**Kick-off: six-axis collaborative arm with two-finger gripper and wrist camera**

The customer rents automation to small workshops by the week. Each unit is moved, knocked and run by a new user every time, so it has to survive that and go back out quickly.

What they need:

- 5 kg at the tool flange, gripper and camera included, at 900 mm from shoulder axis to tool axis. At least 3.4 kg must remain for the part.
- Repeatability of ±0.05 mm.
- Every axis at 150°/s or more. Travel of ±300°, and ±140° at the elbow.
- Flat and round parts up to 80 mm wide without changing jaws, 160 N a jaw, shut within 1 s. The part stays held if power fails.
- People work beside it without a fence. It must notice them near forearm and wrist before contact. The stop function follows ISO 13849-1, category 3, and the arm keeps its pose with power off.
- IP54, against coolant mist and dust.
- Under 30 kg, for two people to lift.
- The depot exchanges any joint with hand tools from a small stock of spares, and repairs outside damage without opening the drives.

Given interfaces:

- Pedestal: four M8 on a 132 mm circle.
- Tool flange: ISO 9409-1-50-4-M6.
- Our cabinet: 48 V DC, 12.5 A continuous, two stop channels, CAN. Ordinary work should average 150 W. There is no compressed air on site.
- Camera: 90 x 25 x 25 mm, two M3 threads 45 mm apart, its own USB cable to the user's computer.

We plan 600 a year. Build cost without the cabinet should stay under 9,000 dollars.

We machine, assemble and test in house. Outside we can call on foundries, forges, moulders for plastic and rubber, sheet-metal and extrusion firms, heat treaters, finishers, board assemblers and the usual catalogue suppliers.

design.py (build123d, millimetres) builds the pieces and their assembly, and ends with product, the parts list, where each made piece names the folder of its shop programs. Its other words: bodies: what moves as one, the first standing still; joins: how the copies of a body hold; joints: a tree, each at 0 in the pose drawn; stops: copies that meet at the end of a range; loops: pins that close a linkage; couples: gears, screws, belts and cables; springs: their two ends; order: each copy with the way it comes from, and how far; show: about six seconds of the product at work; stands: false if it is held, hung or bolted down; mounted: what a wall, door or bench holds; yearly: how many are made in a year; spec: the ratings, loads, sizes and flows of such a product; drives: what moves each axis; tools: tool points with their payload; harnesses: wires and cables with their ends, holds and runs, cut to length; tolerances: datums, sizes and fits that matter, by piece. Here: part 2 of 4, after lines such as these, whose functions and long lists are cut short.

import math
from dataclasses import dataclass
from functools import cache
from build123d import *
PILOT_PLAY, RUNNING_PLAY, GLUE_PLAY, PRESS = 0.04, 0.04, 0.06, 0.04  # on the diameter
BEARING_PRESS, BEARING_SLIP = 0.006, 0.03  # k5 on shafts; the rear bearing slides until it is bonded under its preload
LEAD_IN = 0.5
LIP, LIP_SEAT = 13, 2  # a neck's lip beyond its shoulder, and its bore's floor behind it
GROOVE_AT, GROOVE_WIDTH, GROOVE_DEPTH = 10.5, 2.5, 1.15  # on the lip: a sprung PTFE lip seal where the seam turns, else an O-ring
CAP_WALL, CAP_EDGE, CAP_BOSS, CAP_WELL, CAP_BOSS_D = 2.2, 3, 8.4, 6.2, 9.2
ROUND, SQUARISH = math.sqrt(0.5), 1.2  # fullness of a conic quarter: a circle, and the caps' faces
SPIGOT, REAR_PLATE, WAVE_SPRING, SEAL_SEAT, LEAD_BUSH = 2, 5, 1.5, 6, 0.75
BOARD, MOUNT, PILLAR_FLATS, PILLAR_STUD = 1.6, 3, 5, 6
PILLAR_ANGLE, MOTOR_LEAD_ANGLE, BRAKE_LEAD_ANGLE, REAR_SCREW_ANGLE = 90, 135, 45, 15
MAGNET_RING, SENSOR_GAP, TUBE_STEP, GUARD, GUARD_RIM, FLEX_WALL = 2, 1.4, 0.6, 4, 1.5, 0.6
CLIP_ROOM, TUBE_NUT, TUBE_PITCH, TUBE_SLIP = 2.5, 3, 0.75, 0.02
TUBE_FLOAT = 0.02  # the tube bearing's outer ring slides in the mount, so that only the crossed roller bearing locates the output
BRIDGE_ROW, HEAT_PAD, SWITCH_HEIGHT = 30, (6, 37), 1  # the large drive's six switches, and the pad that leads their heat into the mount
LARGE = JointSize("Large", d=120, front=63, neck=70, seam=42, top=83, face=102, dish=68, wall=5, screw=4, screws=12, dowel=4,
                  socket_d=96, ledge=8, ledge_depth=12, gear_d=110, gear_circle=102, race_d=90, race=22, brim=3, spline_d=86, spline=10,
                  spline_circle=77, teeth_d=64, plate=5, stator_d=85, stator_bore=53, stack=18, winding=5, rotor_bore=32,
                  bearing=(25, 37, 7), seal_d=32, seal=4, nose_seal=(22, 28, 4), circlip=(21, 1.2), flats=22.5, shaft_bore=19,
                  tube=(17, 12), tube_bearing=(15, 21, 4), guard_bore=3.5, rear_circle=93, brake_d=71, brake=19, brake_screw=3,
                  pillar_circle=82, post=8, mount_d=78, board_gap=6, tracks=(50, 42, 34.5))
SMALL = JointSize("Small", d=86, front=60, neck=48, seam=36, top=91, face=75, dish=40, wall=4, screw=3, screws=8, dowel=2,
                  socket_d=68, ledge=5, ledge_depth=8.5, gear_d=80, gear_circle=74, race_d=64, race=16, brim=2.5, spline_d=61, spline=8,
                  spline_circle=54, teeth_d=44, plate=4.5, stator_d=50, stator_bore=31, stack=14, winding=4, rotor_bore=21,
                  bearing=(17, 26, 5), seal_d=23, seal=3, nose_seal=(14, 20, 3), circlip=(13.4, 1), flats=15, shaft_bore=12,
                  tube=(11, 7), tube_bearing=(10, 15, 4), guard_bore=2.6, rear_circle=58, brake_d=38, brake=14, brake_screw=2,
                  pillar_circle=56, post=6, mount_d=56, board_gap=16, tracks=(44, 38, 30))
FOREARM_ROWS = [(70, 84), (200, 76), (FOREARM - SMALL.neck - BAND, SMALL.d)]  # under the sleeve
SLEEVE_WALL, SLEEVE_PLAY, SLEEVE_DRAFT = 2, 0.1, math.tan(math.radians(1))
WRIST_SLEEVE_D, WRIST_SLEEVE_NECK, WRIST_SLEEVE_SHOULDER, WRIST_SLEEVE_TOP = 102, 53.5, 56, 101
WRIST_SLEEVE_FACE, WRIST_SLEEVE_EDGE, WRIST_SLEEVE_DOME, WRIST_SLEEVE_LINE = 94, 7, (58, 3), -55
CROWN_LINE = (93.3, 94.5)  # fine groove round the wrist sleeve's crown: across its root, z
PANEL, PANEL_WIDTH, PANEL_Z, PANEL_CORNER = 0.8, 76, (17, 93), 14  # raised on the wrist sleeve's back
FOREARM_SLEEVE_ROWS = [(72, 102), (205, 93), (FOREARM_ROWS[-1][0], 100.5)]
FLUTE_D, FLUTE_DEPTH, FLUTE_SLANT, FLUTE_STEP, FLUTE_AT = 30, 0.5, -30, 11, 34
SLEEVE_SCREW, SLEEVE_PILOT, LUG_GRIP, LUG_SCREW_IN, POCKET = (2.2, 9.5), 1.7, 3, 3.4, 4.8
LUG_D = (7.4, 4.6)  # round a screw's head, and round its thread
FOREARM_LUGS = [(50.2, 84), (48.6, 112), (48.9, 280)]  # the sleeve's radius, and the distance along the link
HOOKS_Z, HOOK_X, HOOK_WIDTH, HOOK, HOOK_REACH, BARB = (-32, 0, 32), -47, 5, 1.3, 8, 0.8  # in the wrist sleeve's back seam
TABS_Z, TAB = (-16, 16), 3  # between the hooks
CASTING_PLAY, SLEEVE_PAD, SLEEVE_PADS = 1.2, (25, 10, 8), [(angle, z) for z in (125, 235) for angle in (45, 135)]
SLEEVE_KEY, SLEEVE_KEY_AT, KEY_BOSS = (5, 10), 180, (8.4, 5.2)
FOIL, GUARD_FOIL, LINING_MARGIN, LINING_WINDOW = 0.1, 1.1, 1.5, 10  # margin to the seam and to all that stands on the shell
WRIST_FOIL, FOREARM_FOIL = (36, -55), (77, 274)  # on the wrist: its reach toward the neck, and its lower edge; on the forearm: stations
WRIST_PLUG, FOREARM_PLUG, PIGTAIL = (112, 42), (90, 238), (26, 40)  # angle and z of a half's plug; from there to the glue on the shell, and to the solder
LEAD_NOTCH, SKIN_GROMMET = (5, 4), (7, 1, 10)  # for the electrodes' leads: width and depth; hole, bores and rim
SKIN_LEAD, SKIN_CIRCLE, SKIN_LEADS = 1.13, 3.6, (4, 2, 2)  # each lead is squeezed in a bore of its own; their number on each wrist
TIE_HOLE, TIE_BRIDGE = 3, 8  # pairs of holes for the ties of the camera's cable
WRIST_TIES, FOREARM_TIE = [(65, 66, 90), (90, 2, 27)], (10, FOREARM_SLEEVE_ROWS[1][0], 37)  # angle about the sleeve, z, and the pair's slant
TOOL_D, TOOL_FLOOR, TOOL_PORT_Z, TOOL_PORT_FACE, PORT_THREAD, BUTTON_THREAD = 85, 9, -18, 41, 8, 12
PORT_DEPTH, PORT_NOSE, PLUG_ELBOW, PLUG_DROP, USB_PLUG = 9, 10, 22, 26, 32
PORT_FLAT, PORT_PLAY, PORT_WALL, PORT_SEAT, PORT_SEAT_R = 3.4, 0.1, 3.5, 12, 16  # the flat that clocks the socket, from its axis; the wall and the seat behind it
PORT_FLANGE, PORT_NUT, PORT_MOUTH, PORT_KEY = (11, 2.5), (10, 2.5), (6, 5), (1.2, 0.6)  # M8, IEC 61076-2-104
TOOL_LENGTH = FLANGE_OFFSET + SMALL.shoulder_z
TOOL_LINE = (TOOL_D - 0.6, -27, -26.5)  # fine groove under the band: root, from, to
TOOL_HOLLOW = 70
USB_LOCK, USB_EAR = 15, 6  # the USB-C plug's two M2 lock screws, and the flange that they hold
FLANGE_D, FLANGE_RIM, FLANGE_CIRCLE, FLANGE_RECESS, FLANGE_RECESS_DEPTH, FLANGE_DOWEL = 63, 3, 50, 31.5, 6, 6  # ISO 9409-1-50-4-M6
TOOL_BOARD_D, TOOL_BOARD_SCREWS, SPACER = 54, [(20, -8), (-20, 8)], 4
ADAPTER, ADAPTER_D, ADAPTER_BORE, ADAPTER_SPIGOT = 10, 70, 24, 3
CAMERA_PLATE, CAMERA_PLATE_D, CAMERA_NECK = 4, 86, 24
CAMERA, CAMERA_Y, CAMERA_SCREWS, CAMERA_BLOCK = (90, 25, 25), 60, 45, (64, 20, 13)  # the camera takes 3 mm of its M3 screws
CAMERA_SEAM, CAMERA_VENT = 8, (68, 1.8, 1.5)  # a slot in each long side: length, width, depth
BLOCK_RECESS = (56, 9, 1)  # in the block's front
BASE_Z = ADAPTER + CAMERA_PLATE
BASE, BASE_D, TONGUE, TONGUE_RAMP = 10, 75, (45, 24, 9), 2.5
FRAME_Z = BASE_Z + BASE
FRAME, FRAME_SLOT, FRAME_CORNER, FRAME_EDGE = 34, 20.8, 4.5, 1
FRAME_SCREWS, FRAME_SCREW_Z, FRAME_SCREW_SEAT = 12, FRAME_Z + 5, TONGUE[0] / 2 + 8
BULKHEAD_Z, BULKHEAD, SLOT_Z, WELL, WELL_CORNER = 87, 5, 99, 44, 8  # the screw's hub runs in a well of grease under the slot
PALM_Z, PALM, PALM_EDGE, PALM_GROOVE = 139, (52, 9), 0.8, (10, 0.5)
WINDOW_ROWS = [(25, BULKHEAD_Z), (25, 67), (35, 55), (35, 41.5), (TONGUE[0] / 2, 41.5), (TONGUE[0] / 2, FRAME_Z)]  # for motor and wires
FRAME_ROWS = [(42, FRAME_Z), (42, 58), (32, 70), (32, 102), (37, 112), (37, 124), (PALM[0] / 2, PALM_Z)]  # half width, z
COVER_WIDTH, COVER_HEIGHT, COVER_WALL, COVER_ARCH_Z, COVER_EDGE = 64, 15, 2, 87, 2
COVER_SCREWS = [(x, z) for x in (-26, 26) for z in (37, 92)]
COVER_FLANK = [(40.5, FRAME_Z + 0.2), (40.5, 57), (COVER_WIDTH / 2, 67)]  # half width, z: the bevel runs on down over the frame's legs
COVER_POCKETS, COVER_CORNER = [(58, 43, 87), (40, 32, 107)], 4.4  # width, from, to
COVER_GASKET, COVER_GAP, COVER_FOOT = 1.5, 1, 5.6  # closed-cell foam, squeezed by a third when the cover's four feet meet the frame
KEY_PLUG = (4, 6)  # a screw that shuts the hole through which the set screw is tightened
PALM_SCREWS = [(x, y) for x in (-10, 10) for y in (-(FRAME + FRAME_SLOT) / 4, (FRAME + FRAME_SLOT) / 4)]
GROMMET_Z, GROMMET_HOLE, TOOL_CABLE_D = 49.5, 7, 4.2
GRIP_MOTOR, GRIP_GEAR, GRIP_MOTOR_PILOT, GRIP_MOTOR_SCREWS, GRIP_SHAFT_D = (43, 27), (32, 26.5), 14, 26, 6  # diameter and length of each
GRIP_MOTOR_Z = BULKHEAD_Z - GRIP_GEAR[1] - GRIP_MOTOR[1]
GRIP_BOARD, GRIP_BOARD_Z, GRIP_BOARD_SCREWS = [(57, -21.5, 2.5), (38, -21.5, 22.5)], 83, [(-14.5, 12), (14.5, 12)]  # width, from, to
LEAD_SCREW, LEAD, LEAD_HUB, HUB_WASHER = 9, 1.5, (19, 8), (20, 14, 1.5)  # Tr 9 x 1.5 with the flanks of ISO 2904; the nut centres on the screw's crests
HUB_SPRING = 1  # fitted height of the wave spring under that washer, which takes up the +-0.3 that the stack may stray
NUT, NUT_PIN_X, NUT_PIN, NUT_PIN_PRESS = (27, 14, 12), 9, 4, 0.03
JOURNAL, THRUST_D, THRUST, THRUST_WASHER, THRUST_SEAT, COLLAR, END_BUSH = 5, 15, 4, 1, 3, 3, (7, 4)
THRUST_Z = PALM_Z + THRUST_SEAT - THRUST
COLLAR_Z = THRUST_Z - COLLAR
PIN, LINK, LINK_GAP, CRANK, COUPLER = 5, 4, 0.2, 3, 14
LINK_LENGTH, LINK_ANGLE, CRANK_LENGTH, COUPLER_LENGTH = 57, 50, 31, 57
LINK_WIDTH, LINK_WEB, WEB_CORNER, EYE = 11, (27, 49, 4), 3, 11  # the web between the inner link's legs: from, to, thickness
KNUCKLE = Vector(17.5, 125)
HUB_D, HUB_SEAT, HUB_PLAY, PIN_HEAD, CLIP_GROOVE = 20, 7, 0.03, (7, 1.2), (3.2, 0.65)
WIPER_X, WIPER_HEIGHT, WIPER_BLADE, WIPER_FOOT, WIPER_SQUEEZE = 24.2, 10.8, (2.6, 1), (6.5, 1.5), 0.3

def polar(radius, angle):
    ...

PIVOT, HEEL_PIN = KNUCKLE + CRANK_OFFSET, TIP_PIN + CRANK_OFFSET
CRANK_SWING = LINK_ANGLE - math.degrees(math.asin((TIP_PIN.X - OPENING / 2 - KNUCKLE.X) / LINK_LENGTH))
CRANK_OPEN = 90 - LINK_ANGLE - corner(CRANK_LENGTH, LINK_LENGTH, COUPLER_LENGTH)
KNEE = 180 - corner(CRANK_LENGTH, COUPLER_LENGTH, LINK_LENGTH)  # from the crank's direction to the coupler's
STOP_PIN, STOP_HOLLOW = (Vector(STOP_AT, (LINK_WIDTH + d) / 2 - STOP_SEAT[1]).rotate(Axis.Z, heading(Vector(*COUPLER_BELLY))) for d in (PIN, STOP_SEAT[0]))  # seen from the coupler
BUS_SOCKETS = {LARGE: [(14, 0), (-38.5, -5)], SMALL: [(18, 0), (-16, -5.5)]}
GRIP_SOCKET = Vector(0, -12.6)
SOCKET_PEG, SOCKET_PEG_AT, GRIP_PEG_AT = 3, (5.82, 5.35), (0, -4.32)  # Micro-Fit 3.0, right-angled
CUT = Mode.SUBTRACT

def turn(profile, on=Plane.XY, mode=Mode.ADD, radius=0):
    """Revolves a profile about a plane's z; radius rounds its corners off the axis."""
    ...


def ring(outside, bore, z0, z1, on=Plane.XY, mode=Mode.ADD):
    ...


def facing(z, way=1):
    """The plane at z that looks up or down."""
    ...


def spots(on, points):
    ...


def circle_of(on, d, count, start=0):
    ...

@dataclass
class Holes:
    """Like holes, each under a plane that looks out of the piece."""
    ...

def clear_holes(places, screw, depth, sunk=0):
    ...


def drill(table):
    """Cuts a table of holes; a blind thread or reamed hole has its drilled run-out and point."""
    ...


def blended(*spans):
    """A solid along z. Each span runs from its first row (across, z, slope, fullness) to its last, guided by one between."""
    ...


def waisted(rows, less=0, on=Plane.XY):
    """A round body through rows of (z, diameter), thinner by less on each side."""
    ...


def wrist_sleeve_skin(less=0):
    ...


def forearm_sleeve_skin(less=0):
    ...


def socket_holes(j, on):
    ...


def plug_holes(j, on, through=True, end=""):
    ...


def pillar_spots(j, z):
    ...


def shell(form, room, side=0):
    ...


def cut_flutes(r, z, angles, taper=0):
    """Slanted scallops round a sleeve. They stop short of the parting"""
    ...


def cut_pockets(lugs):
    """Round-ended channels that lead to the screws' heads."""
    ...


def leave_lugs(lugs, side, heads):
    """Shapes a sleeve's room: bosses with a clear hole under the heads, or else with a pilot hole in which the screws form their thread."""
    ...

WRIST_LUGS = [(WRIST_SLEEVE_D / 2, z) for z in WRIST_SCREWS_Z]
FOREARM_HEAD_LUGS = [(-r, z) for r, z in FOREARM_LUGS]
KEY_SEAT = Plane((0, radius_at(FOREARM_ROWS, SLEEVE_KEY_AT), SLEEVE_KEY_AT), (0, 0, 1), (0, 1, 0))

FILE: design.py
@cache
def wrist_sleeve_bodies(side):
    r = WRIST_SLEEVE_D / 2
    with BuildPart() as panel:
        with BuildSketch(Plane.YZ), Locations((0, sum(PANEL_Z) / 2)):
            RectangleRounded(PANEL_WIDTH, PANEL_Z[1] - PANEL_Z[0], PANEL_CORNER)
        extrude(amount=-WRIST_SLEEVE_D)
        add(wrist_sleeve_skin(-PANEL), mode=Mode.INTERSECT)
    with BuildPart() as form:
        add(wrist_sleeve_skin())
        add(panel.part)
        turn([(r - 0.25, WRIST_SLEEVE_LINE), (r + 0.75, WRIST_SLEEVE_LINE - 1), (r + 0.75, WRIST_SLEEVE_LINE + 1)], mode=CUT)
        below, root, above = ((CROWN_LINE[0] + 2 * abs(step), CROWN_LINE[1] + step, 0, SQUARISH) for step in (-1, 0, 1))
        add(blended([below, above]) - blended([below, root], [root, above]), mode=CUT)
        cut_flutes(r, FLUTE_AT - SMALL.front, [180 - side * FLUTE_STEP * (k + 0.2) for k in range(1, 7)])
        cut_pockets(WRIST_LUGS)
        for angle, z, slant in WRIST_TIES:
            with Locations(Pos(polar(r, angle)) * Pos(Z=z) * Plane.XZ.location * Rot(Z=slant)), GridLocations(TIE_BRIDGE, 0, 2, 1):
                Cylinder(TIE_HOLE / 2, 6 * SLEEVE_WALL, mode=CUT)
    with BuildPart() as room:
        add(wrist_sleeve_skin(SLEEVE_WALL))
        leave_lugs(WRIST_LUGS, side, heads=side > 0)
        ring(SMALL.d + SLEEVE_PLAY, 0, -SMALL.front - 1, SLEEVE_WALL + 2 - SMALL.front)
        ring(SMALL.d + SLEEVE_PLAY, 0, WRIST_SLEEVE_NECK - SLEEVE_WALL - 2, WRIST_SLEEVE_NECK + 1, Plane.YZ)
        ring(LEAD_NOTCH[0], 0, WRIST_SLEEVE_NECK - SLEEVE_WALL - 2, WRIST_SLEEVE_NECK + 1, spots(Plane.YZ, [(0, SMALL.r + LEAD_NOTCH[1] - LEAD_NOTCH[0] / 2)])[0])
    return form.part, room.part


def hook_width(side, near, far):
    """The corners (y, z) of a hook or catch between two heights, with its draft."""
    return [(y, way * (HOOK_WIDTH / 2 + side * y * SLEEVE_DRAFT)) for y, way in ((far, -1), (near, -1), (near, 1), (far, 1))]


def drafted_ribs(side, outline, heights):
    with BuildPart() as rib:
        with BuildSketch():
            Polygon(*outline, align=None)
        extrude(amount=HOOK_WIDTH, both=True)
        with BuildSketch(Plane.YZ):
            Polygon(*hook_width(side, 30, -30), align=None)
        extrude(amount=-WRIST_SLEEVE_D, mode=Mode.INTERSECT)
    return [Pos(Z=z) * rib.part for z in heights]


def sleeve_hooks(side):
    """The hooks of the left half; or their catches in the right, and its tabs, which back the left's rim so that the hooks can't slip off."""
    wall, x, reach = SLEEVE_WALL - 0.5 - WRIST_SLEEVE_D / 2, HOOK_X, HOOK_REACH + 0.05
    hook = [(wall, 0), (x, 0), (x + 0.1, -reach), (x - BARB, -reach), (x - BARB, -reach - 0.5), (x + 0.4, -reach - 2.5), (x + HOOK - 0.15, -reach - 2.5), (x + HOOK + 0.3, 20), (x - 1, 14)]
    catch = [(wall, 0), (wall, -HOOK_REACH), (x, -HOOK_REACH), (x - 0.1, -1), (x - 0.6, 0)]
    tab = [(wall, 0), (wall, -HOOK_REACH), (x - 0.3, -14), (x - 0.7, TAB), (wall + 0.75, TAB), (wall + 0.6, 0)]
    return drafted_ribs(side, hook, HOOKS_Z) if side > 0 else drafted_ribs(side, catch, HOOKS_Z) + drafted_ribs(side, tab, TABS_Z)


def make_wrist_sleeve(side):
    """The two halves hook into each other at the back, and are screwed on the neck's side."""
    with BuildPart() as sleeve:
        add(shell(*wrist_sleeve_bodies(side), side))
        add(sleeve_hooks(side))
    return sleeve.part


@cache
def forearm_sleeve_bodies():
    end = FOREARM_SLEEVE_ROWS[-1][0]
    with BuildPart() as form:
        add(forearm_sleeve_skin())
        cut_flutes(FOREARM_LUGS[1][0], FOREARM_LUGS[1][1], [90 + FLUTE_STEP * (k + 0.5) for k in range(-7, 6)], taper=2.7)
        cut_pockets(FOREARM_HEAD_LUGS)
    with BuildPart() as room:
        add(forearm_sleeve_skin(SLEEVE_WALL))
        leave_lugs(FOREARM_HEAD_LUGS, 1, heads=True)
        leave_lugs(FOREARM_LUGS, 1, heads=False)
        add(waisted(FOREARM_ROWS, -CASTING_PLAY))
        (boss, bore), mouth, lean = (d / 2 for d in KEY_BOSS), CASTING_PLAY + 0.2, SLEEVE_KEY[1] * SLEEVE_DRAFT
        turn([(bore, mouth, LEAD_IN), (boss, mouth), (boss + lean, SLEEVE_KEY[1]), (bore - lean, SLEEVE_KEY[1])], KEY_SEAT, CUT)
        with BuildSketch(facing(end + 1)), Locations((0, SMALL.r + LEAD_NOTCH[1])):
            Trapezoid(LEAD_NOTCH[0] + 2, 2 * LEAD_NOTCH[1], 80, align=(Align.CENTER, Align.MAX))
        extrude(amount=-SLEEVE_WALL - 3)
    return form.part, room.part


def forearm_sleeve_holes():
    angle, z, slant = FOREARM_TIE
    on = Plane(Rot(Z=angle) * Pos(FOREARM_SLEEVE_ROWS[1][1] / 2, 0, z) * Plane.YZ.location * Rot(Z=slant))
    return {"cable tie": Holes(circle_of(on, TIE_BRIDGE, 2), TIE_HOLE, SLEEVE_WALL + 2, through=True)}


def make_forearm_sleeve():
    """Both halves are alike: each has the screws' heads along one edge and their threads along the other."""
    with BuildPart() as sleeve:
        add(shell(*forearm_sleeve_bodies(), 1))
        drill(forearm_sleeve_holes())
    return sleeve.part


def wrist_template():
    """What the lining covers, seen square to the parting: barrel, back and dome, less the hooks, tabs and tie holes."""
    with BuildSketch(mode=Mode.PRIVATE) as template:
        with Locations(WRIST_FOIL):
            Rectangle(WRIST_SLEEVE_D, 2 * WRIST_SLEEVE_TOP, align=(Align.MAX, Align.MIN))
        with Locations(*[(HOOK_X, z) for z in HOOKS_Z + TABS_Z]):
            Rectangle(LINING_WINDOW, HOOK_WIDTH + 2 * LINING_MARGIN, mode=CUT)
        with Locations(*[(polar(WRIST_SLEEVE_D / 2, angle).X, z) for angle, z, _ in WRIST_TIES]):
            Circle((TIE_BRIDGE + TIE_HOLE) / 2 + LINING_MARGIN, mode=CUT)
    return template.sketch


def forearm_template():
    start, end = FOREARM_FOIL
    notches = [*FOREARM_LUGS, *FOREARM_HEAD_LUGS]
    with BuildSketch(mode=Mode.PRIVATE) as template:
        with Locations((0, (start + end) / 2)):
            Rectangle(FOREARM_SLEEVE_ROWS[0][1], end - start)
        with Locations(*notches):
            Rectangle(LUG_D[0] + 2 * (LUG_SCREW_IN + LINING_MARGIN), LUG_D[0] + 2 * LINING_MARGIN, mode=CUT)
        with Locations((FOREARM_SLEEVE_ROWS[1][1] / 2, FOREARM_TIE[1])):
            Rectangle(LINING_WINDOW + 2 * LINING_MARGIN, TIE_BRIDGE + TIE_HOLE + 2 * LINING_MARGIN, mode=CUT)
        with Locations((0, SLEEVE_KEY_AT)):
            Circle(KEY_BOSS[0] / 2 + LINING_MARGIN, mode=CUT)
    return template.sketch


def lining(skin, template, plug, guard, side=1):
    """A half's electrode, or the guard behind it. A window bares the shell for the pigtail's glue, and the electrode for its solder."""
    (angle, z), (glue, solder) = plug, PIGTAIL
    start, thick, bared = (SLEEVE_WALL + FOIL, GUARD_FOIL, solder - glue) if guard else (SLEEVE_WALL, FOIL, 0)
    with BuildPart() as layer:
        extrude(Plane.XZ.offset(-side * LINING_MARGIN) * template, WRIST_SLEEVE_D, (0, side, 0))
        with BuildSketch(Plane((0, 0, z - glue - bared / 2), (0, 0, 1), polar(1, side * angle))):
            RectangleRounded(LINING_WINDOW + bared, LINING_WINDOW, 2)
        extrude(amount=WRIST_SLEEVE_D, mode=CUT)
        add(skin(start), mode=Mode.INTERSECT)
        add(skin(start + thick), mode=CUT)
    return layer.part


def make_wrist_lining(side, guard=False):
    return lining(wrist_sleeve_skin, wrist_template(), WRIST_PLUG, guard, side)


def make_forearm_lining(guard=False):
    return lining(forearm_sleeve_skin, forearm_template(), FOREARM_PLUG, guard)


def skin_bores(on, count):
    return circle_of(on, SKIN_CIRCLE, count, 90 if count == 2 else 135)


def make_skin_grommet(count):
    """Each bore is slit to the rim to take its lead"""
    hole, _, rim = (d / 2 for d in SKIN_GROMMET)
    with BuildPart() as grommet:
        turn([(0, -CAP_WALL - 1), (hole + 1, -CAP_WALL - 1, 0.6), (hole + 1, -CAP_WALL), (hole + 0.35, -CAP_WALL), (hole + 0.35, 0), (rim, 0), (rim, 1, 0.4), (0, 1)])
        drill({"leads": Holes(skin_bores(facing(1), count), SKIN_GROMMET[1], CAP_WALL + 2, through=True)})
    return grommet.part


# ---------------------------------------------------------------- Turned pieces of a joint, each at its station on the axis


def shaft_profile(j):
    nose, seat, abutment, bore = j.nose_d / 2, (j.bearing[0] + BEARING_PRESS) / 2, j.bearing[0] / 2 + 1.25, j.shaft_bore / 2
    rotor, collar, front, back = (j.rotor_bore - GLUE_PLAY) / 2, j.rotor_bore / 2 + 1, j.seat_z + SPIGOT, j.stack_z + j.stack + 1
    return [(bore, j.tip_z), (j.nose_seal[0] / 2, j.tip_z, LEAD_IN), (j.nose_seal[0] / 2, j.nose_z[0]),
            (nose, j.nose_z[0], LEAD_IN), (nose, j.nose_z[1]), (seat, j.nose_z[1], 0.3), (seat, front), (abutment, front), (abutment, front + 1),
            (collar, front + 1), (collar, j.stack_z - 1), (rotor, j.stack_z - 1), (rotor, back, 0.3), (abutment, back), (abutment, j.rear_bearing_z),
            (seat, j.rear_bearing_z), (seat, j.spring_z + 0.5), (nose, j.spring_z + 1.5), (nose, j.shaft_end_z, LEAD_IN), (bore, j.shaft_end_z)]


def shaft_flats(j):
    return {"wave generator": j.nose_z, "brake disc": (j.hub_z, j.shaft_end_z)}


def circlip_groove(j):
    return j.circlip[0], j.nose_z[0] - j.circlip[1] - 0.1, j.nose_z[0]  # DIN 471


def make_motor_shaft(j):
    with BuildPart() as shaft:
        turn(shaft_profile(j))
        ring(j.nose_d, *circlip_groove(j), mode=CUT)
        for z0, z1 in shaft_flats(j).values():
            with Locations(*[(side * (j.flats / 2 + 2), 0, (z0 + z1) / 2) for side in (1, -1)]):
                Box(4, j.nose_d, z1 - z0, mode=CUT)
    return shaft.part


def front_plate_profile(j):
    hub, pilot, spigot, top = j.bearing[1] / 2 + 3, (j.brim_bore - PILOT_PLAY) / 2, (j.stator_d - PILOT_PLAY) / 2, j.seat_z + SPIGOT
    return [(j.seal_d / 2, j.seal_z, LEAD_IN), (hub, j.seal_z, LEAD_IN), (hub, j.plate_z - 1.5), (pilot, j.plate_z - 1.5, 0.3), (pilot, j.plate_z),
            (j.gear_d / 2, j.plate_z, 0.3), (j.gear_d / 2, j.seat_z, 0.3), (spigot, j.seat_z), (spigot, top, 0.3), (j.bearing[1] / 2, top, LEAD_IN),
            (j.bearing[1] / 2, j.front_bearing_z), (j.seal_d / 2, j.front_bearing_z)]


def gear_holes(j, z0, z1):
    return {"gear screws": clear_holes(circle_of(facing(z1), j.gear_circle, j.screws), j.screw, z1 - z0)}


def make_front_plate(j):
    with BuildPart() as plate:
        turn(front_plate_profile(j))
        drill(gear_holes(j, j.plate_z, j.seat_z))
    return plate.part


def rear_plate_profile(j):
    seat, spigot, pilot, bore = (j.bearing[1] + BEARING_SLIP) / 2, (j.rear_bore - PILOT_PLAY) / 2, (j.bearing[0] + 7 - PILOT_PLAY) / 2, j.bearing[0] / 2 + 1.5
    return [(seat, j.rear_bearing_z, LEAD_IN), (seat + 3, j.rear_bearing_z, LEAD_IN), (seat + 3, j.rear_z - SPIGOT), (spigot, j.rear_z - SPIGOT, LEAD_IN),
            (spigot, j.rear_z), (j.rear_d / 2, j.rear_z, 0.3), (j.rear_d / 2, j.brake_z, 0.3), (pilot, j.brake_z), (pilot, j.brake_z + 1.5, 0.3),
            (bore, j.brake_z + 1.5), (bore, j.spring_z + WAVE_SPRING), (seat, j.spring_z + WAVE_SPRING)]


def rear_plate_holes(j):
    top, thick = facing(j.brake_z), REAR_PLATE + SPIGOT
    return {"screws": clear_holes(circle_of(top, j.rear_circle, 4, REAR_SCREW_ANGLE), j.screw, REAR_PLATE),
            "pillars": Holes(pillar_spots(j, j.brake_z), 3, thick, "tap", True),
            "brake screws": Holes(circle_of(top, j.brake_circle, 3), j.brake_screw, j.brake_z - j.rear_bearing_z, "tap", True),
            "motor leads": Holes(circle_of(top, j.lead_circle, 1, MOTOR_LEAD_ANGLE), j.lead_hole, thick, through=True)}


def make_rear_plate(j):
    with BuildPart() as plate:
        turn(rear_plate_profile(j))
        drill(rear_plate_holes(j))
    return plate.part


def output_flange_profile(j):
    """Its hub takes the seal that shuts the gear's grease off from the hollow shaft, and behind that the wire tube."""
    bore, rim, pilot, seal = (j.tube[0] - TUBE_STEP) / 2, (j.socket_d - PILOT_PLAY) / 2, (j.teeth_d + 2 - PILOT_PLAY) / 2, j.nose_seal[1] / 2
    top, mouth, tip = j.output_z + SPIGOT, j.nose_z[0] - CLIP_ROOM, j.nose_seal[0] / 2 + 1
    return [(bore, j.flange_z), (rim, j.flange_z, LEAD_IN), (rim, j.output_z, 0.3), (pilot, j.output_z), (pilot, top, LEAD_IN), (seal + 2, top), (seal + 2, mouth),
            (seal, mouth, LEAD_IN), (seal, j.nose_seal_z), (tip, j.nose_seal_z), (tip, j.tube_seat_z), (bore, j.tube_seat_z)]


def output_flange_hollow(j):
    return j.spline_circle - 3 * j.screw, j.nose_seal[1] + 6, j.flange_z, j.web_z


def output_flange_holes(j):
    return {"output screws": clear_holes(circle_of(facing(j.flange_z, -1), j.spline_circle, j.screws), j.screw, j.output_z - j.flange_z, j.screw + 0.5),
            **plug_holes(j, facing(j.shoulder_z), through=False)}


def make_output_flange(j):
    with BuildPart() as flange:
        turn(output_flange_profile(j))
        ring(*output_flange_hollow(j), mode=CUT)
        drill(output_flange_holes(j))
    return flange.part


def wire_tube_profile(j):
    """A nut on its far end clamps the output's magnet ring and the bearing that steadies it."""
    r, bore, pressed, seat = j.tube[0] / 2, j.tube[1] / 2, (j.tube[0] - TUBE_STEP + PRESS) / 2, (j.tube_bearing[0] - TUBE_SLIP) / 2
    front, back = j.tube_seat_z, j.track_z - MAGNET_RING
    return [(bore, j.flange_z), (pressed, j.flange_z, 0.3), (pressed, front), (r, front + 0.3), (r, back, 0.1), (seat, back), (seat, j.tube_end_z, 0.4), (bore, j.tube_end_z)]


def make_wire_tube(j):
    with BuildPart() as tube:
        turn(wire_tube_profile(j))
    return tube.part


def make_cable_guard(j):
    """Squeezed into the wire tube's output end and into the drive board, it grips the bus on both sides of the joint.
    It is slit to go round the wires"""
    r, bore = j.tube[1] / 2 + 0.15, j.guard_bore / 2
    with BuildPart() as guard:
        turn([(bore, -GUARD, 0.8), (r, -GUARD, LEAD_IN), (r, 0), (r + GUARD_RIM, 0), (r + GUARD_RIM, GUARD_RIM, 0.4), (bore, GUARD_RIM, 0.8)])
    return guard.part


def encoder_screw_spots(j, on):
    return circle_of(on, j.encoder_d - 7, 2)


def board_mount_holes(j):
    return {"bearing": Holes([facing(MOUNT)], j.tube_bearing[1] + TUBE_FLOAT, MOUNT, "ream", True), "encoder screws": Holes(encoder_screw_spots(j, facing(MOUNT)), 2, MOUNT, "tap", True),
            "pillars": clear_holes(pillar_spots(j, MOUNT), 3, MOUNT)}


def make_board_mount(j):
    """Ties the pillars together, takes the drive's heat, and guides the wire tube's floating bearing, on which the encoder board is centred."""
    with BuildPart() as mount:
        with BuildSketch() as outline:
            Circle(j.mount_d / 2)
            with PolarLocations(j.pillar_circle / 2, 3, PILLAR_ANGLE):
                Circle(j.post / 2 + 1.5)
            fillet([v for v in outline.vertices() if abs(Vector(v).length - j.mount_d / 2) < 0.01 and abs(v.Y) > 0.01], 2)
        extrude(amount=MOUNT)
        drill(board_mount_holes(j))
    return mount.part


# ---------------------------------------------------------------- Bought pieces of a joint


def make_ring(outside, bore, z0, z1, edge=0):
    """Bearing rings, seals, spacers and the like."""
    corners = [(bore / 2, z0), (outside / 2, z0), (outside / 2, z1), (bore / 2, z1)]
    with BuildPart() as piece:
        turn([(r, z, edge) if edge and r else (r, z) for r, z in corners])
    return piece.part


def cut_flatted_bore(j, z0, z1):
    with BuildSketch(facing(z0)) as bore:
        Circle((j.nose_d + PILOT_PLAY) / 2)
        Rectangle(j.flats + PILOT_PLAY, j.d, mode=Mode.INTERSECT)
    extrude(bore.sketch, z1 - z0, mode=CUT)


def make_outer_race(j):
    with BuildPart() as race:
        ring(j.gear_d, j.race_d, j.race_z, j.brim_z)
        drill(gear_holes(j, j.race_z, j.brim_z))
        with Locations((0, 0, j.race_z + j.race / 2)):
            Cylinder(j.race_d / 2 + 2, j.race / 3 + 0.1, mode=CUT)
    return race.part


def inner_race_holes(j):
    return {"output screws": Holes(circle_of(facing(j.race_z, -1), j.spline_circle, j.screws), j.screw, 2.5 * j.screw, "tap")}


def make_inner_race(j):
    with BuildPart() as race:
        ring(j.race_d - 0.1, j.teeth_d + 3, j.race_z, j.brim_z - 0.5)
        ring(j.race_d + 3.9, j.race_d - 1, j.race_z + j.race / 3, j.brim_z - j.race / 3)  # the row of rollers
        drill(inner_race_holes(j))
    return race.part


def make_flexspline(j):
    r, inside = j.teeth_d / 2, j.teeth_d / 2 - FLEX_WALL
    with BuildPart() as hat:
        turn([(inside, j.nose_z[0]), (r, j.nose_z[0]), (r, j.brim_z), (j.gear_d / 2, j.brim_z), (j.gear_d / 2, j.plate_z), (j.brim_bore / 2, j.plate_z, 0.4),
              (j.brim_bore / 2, j.brim_z + FLEX_WALL), (inside, j.brim_z + FLEX_WALL)])
        drill(gear_holes(j, j.brim_z, j.plate_z))
    return hat.part


def make_rigid_gear(j):
    r, pilot = j.teeth_d / 2 + 0.1, j.teeth_d / 2 + 1
    with BuildPart() as gear:
        turn([(pilot, j.output_z, 0.4), (j.spline_d / 2, j.output_z), (j.spline_d / 2, j.race_z), (r, j.race_z), (r, j.output_z + SPIGOT + 0.5), (pilot, j.output_z + SPIGOT + 0.5)])
        drill({"output screws": clear_holes(circle_of(facing(j.race_z), j.spline_circle, j.screws), j.screw, j.spline)})
    return gear.part


def make_wave_generator(j):
    with BuildPart() as cam:
        ring(j.teeth_d - 2 * FLEX_WALL - 0.2, 0, j.nose_z[0], j.race_z + 1)
        ring(j.nose_d + 8, 0, *j.nose_z)
        cut_flatted_bore(j, *j.nose_z)
    return cam.part


def make_stator(j):
    with BuildPart() as stator:
        ring(j.stator_d - GLUE_PLAY, j.stator_bore, j.stack_z, j.stack_z + j.stack)
        ring(j.stator_d - 4, j.stator_bore + 3, j.stack_z - j.winding, j.stack_z + j.stack + j.winding)
    return stator.part

def make_rotor(j):
    return make_ring(j.stator_bore - 1, j.rotor_bore, j.stack_z - 1, j.stack_z + j.stack + 1, 0.4)


def make_brake(j):
    """Magnet cup with coil and springs, armature, and cover plate; the disc runs between the last two."""
    top, bore, disc = j.brake_z + j.brake, j.bearing[0] / 2 + 3.5, j.brake_circle / 2 - j.brake_screw
    with BuildPart() as brake:
        turn([(bore, j.brake_z, 0.4), (j.brake_d / 2, j.brake_z), (j.brake_d / 2, top, 0.3), (bore, top), (bore, top - 2), (disc, top - 2), (disc, top - 4.5), (bore, top - 4.5)])
        drill({"screws": clear_holes(circle_of(facing(top), j.brake_circle, 3), j.brake_screw, j.brake)})
    return brake.part


def make_brake_disc(j):
    top = j.brake_z + j.brake
    with BuildPart() as disc:
        ring(j.nose_d + 6, 0, j.hub_z, top)
        ring(j.brake_circle - 2 * j.brake_screw - 1, 0, top - 4.4, top - 2.1)
        cut_flatted_bore(j, j.hub_z, top)
    return disc.part


def make_circlip(j):
    with BuildPart() as clip:
        ring(j.circlip[0] + 5, j.circlip[0], j.nose_z[0] - j.circlip[1], j.nose_z[0])
        with Locations((0, j.circlip[0] / 2, j.nose_z[0])):
            Box(2, 8, 4, mode=CUT)
    return clip.part


def track_screw_spot(j, r):
    return Plane((-r, 0, j.shaft_end_z - 2.3), (0, 1, 0), (-1, 0, 0))


def motor_track_holes(j):
    return {"set screw": Holes([track_screw_spot(j, j.nose_d / 2 + 3.5)], 3, 4, "tap", True)}


def make_motor_track(j):
    """The field of its poles has died away long before the other ring's sensor. A set screw holds its hub on the shaft's flat."""
    with BuildPart() as track:
        ring(j.nose_d + 7, j.nose_d + PILOT_PLAY, j.brake_z + j.brake + 0.4, j.shaft_end_z)
        ring(j.tracks[0], j.shaft_bore + 1, j.shaft_end_z, j.shaft_end_z + 1)
        ring(*j.tracks[:2], j.shaft_end_z + 1, j.track_z)
        drill(motor_track_holes(j))
    return track.part


def make_output_track(j):
    """Two tracks of 32 and 31 pole pairs, from which the sensor reads the joint's angle to 18 bits."""
    with BuildPart() as track:
        ring(j.tracks[2], j.tube_bearing[0], j.track_z - MAGNET_RING, j.track_z)
        ring(j.tube_bearing[0] + 2, j.tube_bearing[0], j.track_z, j.tube_bearing_z)
    return track.part


def make_tube_nut(j):
    r = j.tube_bearing[0] / 2
    with BuildPart() as nut:
        turn([(r, 0), (r + 1, 0), (r + 2.5, 0.8), (r + 2.5, TUBE_NUT, 0.3), (r, TUBE_NUT)])
        Box(2 * r + 3, j.d, j.d, mode=Mode.INTERSECT)
    return nut.part


def make_heat_pad():
    """As it sits, squeezed between the mount and the switches."""
    with BuildPart() as pad:
        with Locations((BRIDGE_ROW, 0)):
            Box(*HEAT_PAD, LARGE.board_gap - SWITCH_HEIGHT, align=(Align.CENTER, Align.CENTER, Align.MIN))
    return pad.part


def pillars(j):
    """Each pillar's foot, length, stud and flats."""
    return {"lower": (j.brake_z, j.mount_z - j.brake_z, REAR_PLATE - 0.5, j.post), "middle": (j.nut_z, j.board_gap, PILLAR_STUD + 2, PILLAR_FLATS),
            "upper": (j.drive_z + BOARD, j.boss_z - j.drive_z - BOARD, PILLAR_STUD - 1, PILLAR_FLATS)}


def pillar_holes(length):
    return {"thread": Holes([facing(length)], 3, min(PILLAR_STUD + 1, length - 1.5), "tap", through=length < 2 * PILLAR_STUD)}


def make_pillar(length, stud=PILLAR_STUD, flats=PILLAR_FLATS):
    with BuildPart() as pillar:
        with BuildSketch():
            RegularPolygon(flats / 2, 6, major_radius=False)
        extrude(amount=length)
        ring(3, 0, -stud, 0)
        drill(pillar_holes(length))
    return pillar.part


# ---------------------------------------------------------------- Bare boards


def make_encoder_board(j):
    with BuildPart() as board:
        with BuildSketch():
            Circle(j.encoder_d / 2)
            with PolarLocations(j.pillar_circle / 2, 3, PILLAR_ANGLE):
                Circle(j.post / 2 + 1.2, mode=CUT)
            Circle(j.tube_bearing[1] / 2 + 0.05, mode=CUT)
            with Locations(*[spot.origin for spot in encoder_screw_spots(j, Plane.XY)]):
                Circle(1.1, mode=CUT)
        extrude(amount=BOARD)
    return board.part


def make_drive_board(j):
    with BuildPart() as board:
        with BuildSketch():
            Circle(j.board_d / 2)
            with Locations((j.board_d / 2, 0)):  # the cable from the neck passes here
                Rectangle(8, j.d, mode=CUT)
            if j is LARGE:
                with Locations(*[(x + SOCKET_PEG_AT[0], y + side * SOCKET_PEG_AT[1]) for x, y in BUS_SOCKETS[j] for side in (1, -1)]):
                    Circle(SOCKET_PEG / 2, mode=CUT)
            Circle(j.tube[1] / 2, mode=CUT)
            with PolarLocations(j.pillar_circle / 2, 3, PILLAR_ANGLE):
                Circle(1.6, mode=CUT)
        extrude(amount=BOARD)
    return board.part


def make_tool_board():
    with BuildPart() as board:
        with BuildSketch():
            Circle(TOOL_BOARD_D / 2)
            with Locations(*TOOL_BOARD_SCREWS):
                Circle(1.6, mode=CUT)
        extrude(amount=BOARD)
    return board.part


def make_gripper_board():
    with BuildPart() as board:
        with BuildSketch() as outline:
            for width, start, end in GRIP_BOARD:
                with Locations((0, (start + end) / 2)):
                    Rectangle(width, end - start)
            fillet(outline.vertices(), FRAME_CORNER)
            with Locations(*GRIP_BOARD_SCREWS):
                Circle(1.6, mode=CUT)
            with Locations(GRIP_SOCKET + GRIP_PEG_AT):
                Circle(SOCKET_PEG / 2, mode=CUT)
        extrude(amount=BOARD)
    return board.part


# ---------------------------------------------------------------- Tool end, adapter and camera mount

TOOL_TOP = Plane((0, 0, -TOOL_LENGTH), (0, -1, 0), (0, 0, -1))
TOOL_PORT = Plane((TOOL_PORT_FACE, 0, TOOL_PORT_Z), (0, 0, 1), (1, 0, 0))
TOOL_BUTTON = Plane((0, -TOOL_PORT_FACE, TOOL_PORT_Z - 3), (0, 0, 1), (0, -1, 0))
TOOL_BORE = SMALL.socket_d - 2 * SMALL.ledge


def flange_spots(on):
    return circle_of(on, FLANGE_CIRCLE, 4, 45)


def flange_dowel(z, depth, through=True):
    return Holes(spots(facing(z), [(0, FLANGE_CIRCLE / 2)]), FLANGE_DOWEL, depth, "ream", through)


def tool_end_profile():
    lip, socket, end, seat = SMALL.gear_d / 2, SMALL.socket_d / 2, -TOOL_LENGTH - LIP, LIP_SEAT - TOOL_LENGTH
    return [(0, -TOOL_FLOOR), (TOOL_BORE / 2, -TOOL_FLOOR), (TOOL_BORE / 2, seat), (socket, seat), (socket, end, LEAD_IN), (lip, end, LEAD_IN), (lip, -TOOL_LENGTH),
            (TOOL_D / 2, -TOOL_LENGTH, 0.3), (TOOL_D / 2, -FLANGE_RIM, 1.5), (FLANGE_D / 2, -FLANGE_RIM), (FLANGE_D / 2, 0, LEAD_IN),
            (FLANGE_RECESS / 2, 0, LEAD_IN), (FLANGE_RECESS / 2, -FLANGE_RECESS_DEPTH), (0, -FLANGE_RECESS_DEPTH)]


def tool_end_holes():
    spot, wall = TOOL_D / 2 - TOOL_PORT_FACE, (TOOL_D - TOOL_HOLLOW) / 2 + 1
    return {**socket_holes(SMALL, TOOL_TOP), "flange screws": Holes(flange_spots(Plane.XY), 6, TOOL_FLOOR, "tap", True),
            "flange dowel": flange_dowel(0, FLANGE_DOWEL, False),
            "board screws": Holes(spots(facing(-TOOL_FLOOR, -1), TOOL_BOARD_SCREWS), 3, 6.2, "tap"),
            "port": Holes([TOOL_PORT.offset(spot)], 2 * PORT_FLAT - 0.3, wall, through=True, counterbore=(PORT_NUT[0] + 6, spot)),
            "button": Holes([TOOL_BUTTON.offset(spot)], BUTTON_THREAD, wall, "tap", True, (BUTTON_THREAD + 3, spot), fine=1)}


def port_section(play=0):
    """The socket's thread with its flat, which turns the key so that the angled plug points at the gripper."""
    with BuildSketch(mode=Mode.PRIVATE) as section:
        Circle((PORT_THREAD + play) / 2)
        with Locations((PORT_FLAT + play / 2, 0)):
            Rectangle(PORT_THREAD, PORT_THREAD, align=(Align.MIN, Align.CENTER), mode=CUT)
    return section.sketch


def make_tool_end():
    with BuildPart() as end:
        turn(tool_end_profile())
        ring(SMALL.d, SMALL.gear_d - 2 * GROOVE_DEPTH, GROOVE_AT - GROOVE_WIDTH / 2, GROOVE_AT + GROOVE_WIDTH / 2, TOOL_TOP, CUT)
        ring(TOOL_D + 1, *TOOL_LINE, mode=CUT)
        ring(TOOL_HOLLOW, 0, SMALL.ledge_depth - TOOL_LENGTH, -TOOL_FLOOR, mode=CUT)
        with BuildSketch(facing(TOOL_PORT_Z)), Locations((TOOL_PORT_FACE - PORT_WALL - PORT_SEAT_R, 0)):
            SlotCenterToCenter(PORT_SEAT, 2 * PORT_SEAT_R, rotation=90)
        extrude(amount=PORT_SEAT / 2, both=True, mode=CUT)
        extrude(TOOL_PORT * port_section(PORT_PLAY), -PORT_WALL, mode=CUT)
        drill(tool_end_holes())
    return end.part


def adapter_profile():
    r, bore, end = (FLANGE_RECESS - PILOT_PLAY) / 2, ADAPTER_BORE / 2, BASE_Z + ADAPTER_SPIGOT
    return [(bore, -ADAPTER_SPIGOT), (r, -ADAPTER_SPIGOT, LEAD_IN), (r, 0), (ADAPTER_D / 2, 0, 1), (ADAPTER_D / 2, ADAPTER, LEAD_IN), (r, ADAPTER), (r, end, LEAD_IN), (bore, end)]


def adapter_holes():
    return {"flange screws": clear_holes(flange_spots(facing(ADAPTER)), 6, ADAPTER), "flange dowel": flange_dowel(ADAPTER, ADAPTER)}


def make_adapter():
    with BuildPart() as adapter:
        turn(adapter_profile())
        drill(adapter_holes())
    return adapter.part


def camera_spots(on):
    return spots(on, [(side * CAMERA_SCREWS / 2, CAMERA_Y * on.z_dir.Z) for side in (1, -1)])


def make_camera_plate():
    with BuildPart() as plate:
        with BuildSketch() as outline:
            Circle(CAMERA_PLATE_D / 2)
            Rectangle(CAMERA_NECK, CAMERA_Y, align=(Align.CENTER, Align.MIN))
            with Locations((0, CAMERA_Y)):
                Rectangle(*CAMERA_BLOCK[:2])
            fillet([v for v in outline.vertices() if v.Y > 1], 3)
            Circle(FLANGE_RECESS / 2 + 0.15, mode=CUT)
            with Locations((0, FLANGE_CIRCLE / 2)):
                Circle(FLANGE_DOWEL / 2 + 0.15, mode=CUT)
        extrude(amount=CAMERA_PLATE)
        top = facing(CAMERA_PLATE)
        drill({"flange screws": clear_holes(flange_spots(top), 6, CAMERA_PLATE), "camera screws": clear_holes(camera_spots(top), 3, CAMERA_PLATE)})
    return plate.part


BLOCK_FRONT = Plane((0, CAMERA_Y + CAMERA_BLOCK[1] / 2, CAMERA_BLOCK[2] / 2), (1, 0, 0), (0, 1, 0))


def camera_block_holes():
    return {"camera screws": clear_holes(camera_spots(facing(CAMERA_BLOCK[2])), 3, CAMERA_BLOCK[2])}


def make_camera_block():
    with BuildPart() as block:
        with BuildSketch(), Locations((0, CAMERA_Y)):
            RectangleRounded(*CAMERA_BLOCK[:2], 3)
        extrude(amount=CAMERA_BLOCK[2])
        with BuildSketch(BLOCK_FRONT):
            RectangleRounded(*BLOCK_RECESS[:2], 2.5)
        extrude(amount=-BLOCK_RECESS[2], mode=CUT)
        drill(camera_block_holes())
    return block.part


CAMERA_PORT = Plane((-CAMERA[0] / 2 + 3, CAMERA_Y, 3), (0, 1, 0), (-1, 0, -0.25))


def camera_holes():
    return {"screws": Holes(camera_spots(facing(0, -1)), 3, 4, "tap"), "plug screws": Holes(circle_of(CAMERA_PORT, USB_LOCK, 2), 2, 5, "tap")}


def make_camera():
    with BuildPart() as camera:
        with BuildSketch(), Locations((0, CAMERA_Y)):
            RectangleRounded(*CAMERA[:2], 10)
        extrude(amount=CAMERA[2])
        fillet(camera.edges().group_by(Axis.Z)[0], 1.5)
        with Locations(*[(x, CAMERA_Y, CAMERA[2]) for x in (-32, -11, 18, 33)]):  # two imagers, projector and colour camera
            Cylinder(4, 2, mode=CUT)
        with Locations(CAMERA_PORT):
            Box(8.4, 2.6, 13, mode=CUT)  # USB-C
            Box(CAMERA[1], 7, 6, align=(Align.CENTER, Align.CENTER, Align.MIN), mode=CUT)
        with BuildSketch(facing(CAMERA_SEAM)), Locations((0, CAMERA_Y)):  # between the two halves of its case
            RectangleRounded(CAMERA[0] + 1, CAMERA[1] + 1, 10)
            RectangleRounded(CAMERA[0] - 1, CAMERA[1] - 1, 9.5, mode=CUT)
        extrude(amount=0.6, mode=CUT)
        with BuildSketch(*[Plane((0, CAMERA_Y + side * CAMERA[1] / 2, CAMERA_SEAM + 0.3), (1, 0, 0), (0, side, 0)) for side in (1, -1)]):
            SlotOverall(*CAMERA_VENT[:2])
        extrude(amount=-CAMERA_VENT[2], mode=CUT)
        drill(camera_holes())
    return camera.part


def make_camera_plug():
    with BuildPart() as plug:
        with BuildSketch():
            RectangleRounded(11, 6.8, 2.5)
        extrude(amount=20)
        with BuildSketch():
            RectangleRounded(USB_LOCK + 5, 6.8, 2.5)
        extrude(amount=USB_EAR)
        drill({"lock screws": clear_holes(circle_of(facing(USB_EAR), USB_LOCK, 2), 2, USB_EAR)})
        Box(8.3, 2.5, 12.6)
        turn([(0, 20), (3.2, 20), (2.6, USB_PLUG), (0, USB_PLUG)])
    return plug.part


# ---------------------------------------------------------------- Gripper. Flat pieces lie with x across, y toward the fingertips

SIDE = Plane.XZ  # places such a piece in the hand


def frame_screw_spots(x):
    return [Plane((side * x, y * FRAME_SCREWS / 2, FRAME_SCREW_Z), z_dir=(side, 0, 0)) for side in (1, -1) for y in (1, -1)]


def gripper_base_holes():
    return {"flange screws": clear_holes(flange_spots(facing(FRAME_Z)), 6, BASE, 6.5), "flange dowel": flange_dowel(FRAME_Z, BASE),
            "frame screws": Holes(frame_screw_spots(TONGUE[0] / 2), 4, 9.5, "tap")}


def make_gripper_base():
    with BuildPart() as base:
        with BuildSketch(facing(BASE_Z)) as outline:
            Circle(BASE_D / 2)
            RectangleRounded(2 * FRAME_ROWS[0][0], FRAME, 1)
            fillet([v for v in outline.vertices() if abs(v.X) < BASE_D / 2], 6)
        extrude(amount=BASE)
        with BuildSketch(facing(FRAME_Z)):
            RectangleRounded(TONGUE[0] - PILOT_PLAY, TONGUE[1], 1)
        extrude(amount=TONGUE[2])
        chamfer(base.edges().group_by(Axis.Z)[-1], LEAD_IN)
        with Locations(*[Pos(0, side * TONGUE[1] / 2, FRAME_Z + TONGUE[2]) * Rot(X=45) for side in (1, -1)]):  # ramps for the covers' sills
            Box(TONGUE[0], TONGUE_RAMP / ROUND, TONGUE_RAMP / ROUND, mode=CUT)
        turn([(0, BASE_Z), (FLANGE_RECESS / 2 + LEAD_IN, BASE_Z), (FLANGE_RECESS / 2, BASE_Z + LEAD_IN), (FLANGE_RECESS / 2, BASE_Z + ADAPTER_SPIGOT + 1), (0, BASE_Z + ADAPTER_SPIGOT + 1)], mode=CUT)
        drill(gripper_base_holes())
    return base.part


def laid_flat(planes):
    return [Plane(SIDE.location.inverse() * plane.location) for plane in planes]


def grip_motor_spots(z):
    return circle_of(facing(z), GRIP_MOTOR_SCREWS, 2)


def both(point):
    return [(point.X, point.Y), (-point.X, point.Y)]


GROMMET = Plane((FRAME_ROWS[0][0], 0, GROMMET_Z), (0, 0, 1), (1, 0, 0))


def frame_holes():
    top, half = facing(FRAME / 2), FRAME_ROWS[0][0]
    faces = (top, Plane((0, 0, -FRAME / 2), (-1, 0, 0), (0, 0, -1)))
    leg = half - TONGUE[0] / 2
    cheek = (FRAME - FRAME_SLOT) / 2
    return {"crank pivots": Holes(spots(top, both(PIVOT)), PIN, FRAME, "ream", True),
            "knuckle screws": Holes([p for on in faces for p in spots(on, both(KNUCKLE))], 4, cheek, "tap", True),
            "key of the set screw": Holes(spots(faces[1], [(0, SET_SCREW.origin.Z)]), KEY_PLUG[0], cheek, "tap", True),
            "cover screws": Holes([p for on in faces for p in spots(on, COVER_SCREWS)], 3, 7, "tap"),
            "board screws": Holes(spots(top, [(x, GRIP_BOARD_Z + y) for x, y in GRIP_BOARD_SCREWS]), 3, cheek + 0.5, "tap", True),
            "frame screws": clear_holes(laid_flat(frame_screw_spots(half)), 4, leg, half - FRAME_SCREW_SEAT),
            "cable": Holes(laid_flat([GROMMET]), GROMMET_HOLE, half - WINDOW_ROWS[2][0] + 0.5, through=True),
            "motor pilot": Holes(laid_flat([facing(BULKHEAD_Z + BULKHEAD)]), GRIP_MOTOR_PILOT, BULKHEAD, "ream", True),
            "motor screws": clear_holes(laid_flat(grip_motor_spots(BULKHEAD_Z + BULKHEAD)), 3, BULKHEAD),
            "palm screws": Holes(laid_flat(spots(facing(PALM_Z), PALM_SCREWS)), 2.5, 7, "tap")}


def make_gripper_frame():
    with BuildPart() as frame:
        with BuildSketch() as outline:
            half = [*WINDOW_ROWS, *FRAME_ROWS]
            Polygon(*half, *[(-x, z) for x, z in half[::-1]], align=None)
            for corners, radius in ((FRAME_ROWS[1:-1], 2 * FRAME_CORNER), (WINDOW_ROWS[:4], FRAME_CORNER), (WINDOW_ROWS[4:5], 2)):
                fillet([v for v in outline.vertices() if (round(abs(v.X), 3), round(v.Y, 3)) in corners], radius)
        extrude(amount=FRAME / 2, both=True)
        chamfer(frame.faces().filter_by(Axis.Z).edges(), FRAME_EDGE)
        with Locations((0, SLOT_Z)):
            Box(100, 100, FRAME_SLOT, align=(Align.CENTER, Align.MIN, Align.CENTER), mode=CUT)
        with BuildSketch(*laid_flat([facing(SLOT_Z)])):
            RectangleRounded(WELL, FRAME_SLOT, WELL_CORNER)
        extrude(amount=BULKHEAD_Z + BULKHEAD - SLOT_Z, mode=CUT)
        drill(frame_holes())
    return frame.part


def gripper_cover_holes():
    return {"screws": clear_holes(spots(facing(COVER_HEIGHT), COVER_SCREWS), 3, COVER_HEIGHT, 4.5)}


@cache
def cover_outlines():
    """The raised face, the rim with its flanks, and the hollow."""
    with BuildSketch(mode=Mode.PRIVATE) as face:
        with Locations((0, COVER_ARCH_Z)):
            Circle(COVER_WIDTH / 2)
            Rectangle(COVER_WIDTH, COVER_ARCH_Z - COVER_FLANK[0][1], align=(Align.CENTER, Align.MAX))
        fillet(face.vertices().group_by(Axis.Y)[0], FRAME_CORNER)
    with BuildSketch(mode=Mode.PRIVATE) as rim:
        add(face.sketch)
        Polygon(*COVER_FLANK, *[(-x, z) for x, z in COVER_FLANK[::-1]], align=None)
        for corners, radius in ((COVER_FLANK[:1], FRAME_CORNER), (COVER_FLANK[1:], 2 * FRAME_CORNER)):
            fillet([v for v in rim.vertices() if (round(abs(v.X), 3), round(v.Y, 3)) in corners], radius)
    with BuildSketch(mode=Mode.PRIVATE) as hollow:
        for width, start, end in COVER_POCKETS:
            with Locations((0, (start + end) / 2)):
                Rectangle(width, end - start)
        fillet(hollow.vertices(), COVER_CORNER)
    return face.sketch, rim.sketch, hollow.sketch


def make_gripper_cover():
    face, rim, hollow = cover_outlines()
    with BuildPart() as cover:
        with BuildSketch():
            add(face)
            offset(amount=COVER_HEIGHT - COVER_EDGE)
        extrude(amount=COVER_HEIGHT, taper=45)
        extrude(Pos(Z=COVER_GAP) * rim, COVER_HEIGHT, mode=Mode.INTERSECT)
        for foot in spots(Plane.XY, COVER_SCREWS):
            ring(COVER_FOOT, 0, 0, COVER_GAP, foot)
        extrude(hollow, COVER_HEIGHT - COVER_WALL, mode=CUT)
        drill(gripper_cover_holes())
    return cover.part


def make_cover_gasket():
    _, rim, hollow = cover_outlines()
    with BuildPart() as gasket:
        with BuildSketch():
            add(rim)
            offset(amount=-0.3)
            add(hollow, mode=CUT)
            with Locations(*COVER_SCREWS):
                Circle(COVER_FOOT / 2 + 0.1, mode=CUT)
        extrude(amount=COVER_GASKET)
    return gasket.part


def make_foam_block(length, width, thick):
    with BuildPart() as block:
        with BuildSketch():
            Rectangle(length, width)
        extrude(amount=thick)
    return block.part


def make_wiper():
    """A blade along y on a foot along x; its ends are squeezed between the frame's cheeks."""
    (root, lip), (toe, sole) = (width / 2 for width in WIPER_BLADE), WIPER_FOOT
    with BuildPart() as wiper:
        with BuildSketch() as section:
            Polygon((-root, 0), (toe, 0), (toe, sole), (root, sole), (lip, WIPER_HEIGHT), (-lip, WIPER_HEIGHT), align=None)
            fillet(section.vertices().sort_by_distance((root, sole))[0], 1)
        extrude(amount=(FRAME_SLOT + WIPER_SQUEEZE) / 2, both=True)
    return wiper.part


def palm_holes():
    return {"screws": clear_holes(spots(facing(PALM[1]), PALM_SCREWS), 2.5, PALM[1], 3)}


THRUST_SEAT_D = THRUST_D + 0.6


def make_palm():
    seat, bush, floor = THRUST_SEAT_D / 2, END_BUSH[0] / 2, THRUST_SEAT + END_BUSH[1]
    with BuildPart() as palm:
        with BuildSketch():
            RectangleRounded(PALM[0], FRAME, 2)
        extrude(amount=PALM[1])
        chamfer(palm.edges().group_by(Axis.Z)[-1], PALM_EDGE)
        with Locations((0, 0, PALM[1])):
            Box(PALM_GROOVE[0], FRAME, 2 * PALM_GROOVE[1], mode=CUT)
        turn([(0, 0), (seat + LEAD_IN, 0), (seat, LEAD_IN), (seat, THRUST_SEAT), (bush, THRUST_SEAT, 0.3),
              (bush, floor), (bush - 0.1, floor), (bush - 0.1, floor + 0.6), (0, floor + 0.6)], mode=CUT)
        drill(palm_holes())
    return palm.part


def grip_motor_holes():
    return {"screws": Holes(grip_motor_spots(BULKHEAD_Z), 3, 6, "tap")}


def make_grip_motor():
    with BuildPart() as motor:
        ring(GRIP_MOTOR[0], 0, GRIP_MOTOR_Z, GRIP_MOTOR_Z + GRIP_MOTOR[1])
        ring(GRIP_GEAR[0], 0, BULKHEAD_Z - GRIP_GEAR[1], BULKHEAD_Z)
        ring(GRIP_MOTOR_PILOT - PILOT_PLAY, 0, BULKHEAD_Z, BULKHEAD_Z + 2)
        ring(GRIP_SHAFT_D + RUNNING_PLAY, 0, BULKHEAD_Z - 10.1, BULKHEAD_Z + 2, mode=CUT)
        drill(grip_motor_holes())
    return motor.part


HUB_WASHER_Z = BULKHEAD_Z + BULKHEAD + HUB_SPRING
HUB_Z = HUB_WASHER_Z + HUB_WASHER[2]
HUB_NOSE_Z = BULKHEAD_Z + 4
SET_SCREW = Plane((0, LEAD_HUB[0] / 2, HUB_Z + 2.5), (1, 0, 0), (0, 1, 0))
LEAD_THREAD = (HUB_Z + LEAD_HUB[1] + 2.5, COLLAR_Z)
SHAFT_FLAT = GRIP_SHAFT_D / 2 - 0.5


def make_grip_motor_shaft():
    with BuildPart() as shaft:
        ring(GRIP_SHAFT_D - 0.01, 0, BULKHEAD_Z - 10, HUB_NOSE_Z + 7.5)
        with Locations((0, SHAFT_FLAT + 1, SET_SCREW.origin.Z)):
            Box(GRIP_SHAFT_D, 2, 10, mode=CUT)
    return shaft.part


def lead_screw_profile():
    nose, hub, r, journal = HUB_WASHER[1] / 2 - 0.2, LEAD_HUB[0] / 2, (LEAD_SCREW - RUNNING_PLAY) / 2, (JOURNAL - RUNNING_PLAY) / 2
    top, end = HUB_Z + LEAD_HUB[1], THRUST_Z + THRUST + END_BUSH[1] - 0.5
    return [(0, HUB_NOSE_Z), (nose, HUB_NOSE_Z, LEAD_IN), (nose, HUB_Z), (hub, HUB_Z, LEAD_IN), (hub, top, LEAD_IN), (r, top), (r, COLLAR_Z, LEAD_IN),
            (journal, COLLAR_Z), (journal, end, 0.3), (0, end)]


LEAD_RELIEF = (LEAD_SCREW - LEAD - 0.4, HUB_Z + LEAD_HUB[1], LEAD_THREAD[0])


def collar_profile():
    return [(JOURNAL / 2, COLLAR_Z), (THRUST_D / 2, COLLAR_Z), (THRUST_D / 2, THRUST_Z, 0.3), (JOURNAL / 2, THRUST_Z)]


def make_thrust_collar():
    with BuildPart() as collar:
        turn(collar_profile())
    return collar.part


def lead_screw_holes():
    return {"motor shaft": Holes([facing(HUB_NOSE_Z, -1)], GRIP_SHAFT_D, 8, "ream"), "set screw": Holes([SET_SCREW], 3, (LEAD_HUB[0] - GRIP_SHAFT_D) / 2 + 1, "tap", True)}


def make_lead_screw():
    with BuildPart() as screw:
        turn(lead_screw_profile())
        ring(LEAD_HUB[0], *LEAD_RELIEF, mode=CUT)
        drill(lead_screw_holes())
    return screw.part


def nut_holes():
    side = Plane((0, NUT[1] / 2, 0), (1, 0, 0), (0, 1, 0))
    return {"lead screw": Holes([facing(NUT[2] / 2)], LEAD_SCREW, NUT[2], "tap", True, fine=LEAD),
            "pins": Holes(circle_of(side, 2 * NUT_PIN_X, 2), NUT_PIN - NUT_PIN_PRESS, NUT[1], "ream", True)}


def make_drive_nut():
    with BuildPart() as nut:
        with BuildSketch():
            RectangleRounded(*NUT[:2], 1)
        extrude(amount=NUT[2] / 2, both=True)
        drill(nut_holes())
    return nut.part


def eyes(points, thick, d=PIN):
    return {f"eyes {d}": Holes(spots(facing(thick), points), d, thick, "ream", True)}


CRANK_EYES = [Vector(CRANK_LENGTH, 0), Vector(CRANK_LENGTH, 0) + STOP_PIN.rotate(Axis.Z, KNEE)]


def crank_holes():
    return {**eyes([(0, 0)], CRANK, HUB_SEAT), **eyes(CRANK_EYES, CRANK)}


FORK_ANGLE, FORK_WIDTH = 180 - CRANK_SWING / 2 - CRANK_OPEN, NUT_PIN + RUNNING_PLAY
FORK_ROOT, FORK_END, CRANK_CORNER = PIVOT.X - NUT_PIN_X - 0.3, PIVOT.X - NUT_PIN_X + 4.5, 2.8


def crank_blank():
    with BuildPart() as blank:
        with BuildSketch() as outline:
            Polygon((0, 0), *CRANK_EYES, align=None)
            offset(amount=EYE / 2)
            Rectangle(FORK_END, NUT_PIN + 6, rotation=FORK_ANGLE, align=(Align.MIN, Align.CENTER))
            Circle(HUB_D / 2)
            fillet([v for v in outline.vertices() if abs(Vector(v).length - HUB_D / 2) < 0.01], CRANK_CORNER)
        extrude(amount=CRANK)
    return blank.part


def make_crank():
    """The long arm lies along x; the short one ends in a fork for the nut's pin."""
    with BuildPart() as crank:
        add(crank_blank())
        with BuildSketch():
            SlotCenterPoint(polar(FORK_END, FORK_ANGLE), polar(FORK_ROOT, FORK_ANGLE), FORK_WIDTH)
        extrude(amount=CRANK, mode=CUT)
        drill(crank_holes())
    return crank.part


def crank_hub_profile():
    bore, seat, inner, outer = PIN / 2, (HUB_SEAT - HUB_PLAY) / 2, COUPLER / 2 + LINK_GAP, FRAME_SLOT / 2 - 0.1
    return [(bore, -outer), (seat, -outer, 0.3), (seat, -inner), (HUB_D / 2, -inner), (HUB_D / 2, inner), (seat, inner), (seat, outer, 0.3), (bore, outer)]


def make_crank_hub():
    with BuildPart() as hub:
        turn(crank_hub_profile())
    return hub.part


LINK_SPAN = FRAME + 2 * (LINK_GAP + LINK)
LINK_BACK = Plane((0, -LINK_WIDTH / 2, LINK_SPAN / 2), (1, 0, 0), (0, -1, 0))


def link_forks():
    """The two gaps between the legs, seen from the link's back."""
    return [Pos(X=x + way * LINK_LENGTH / 3) * RectangleRounded(2 * LINK_LENGTH / 3, LINK_SPAN - 2 * LINK, WEB_CORNER, mode=Mode.PRIVATE) for x, way in zip(LINK_WEB, (-1, 1))]


def link_holes():
    return eyes([(0, 0), (LINK_LENGTH, 0)], LINK_SPAN)
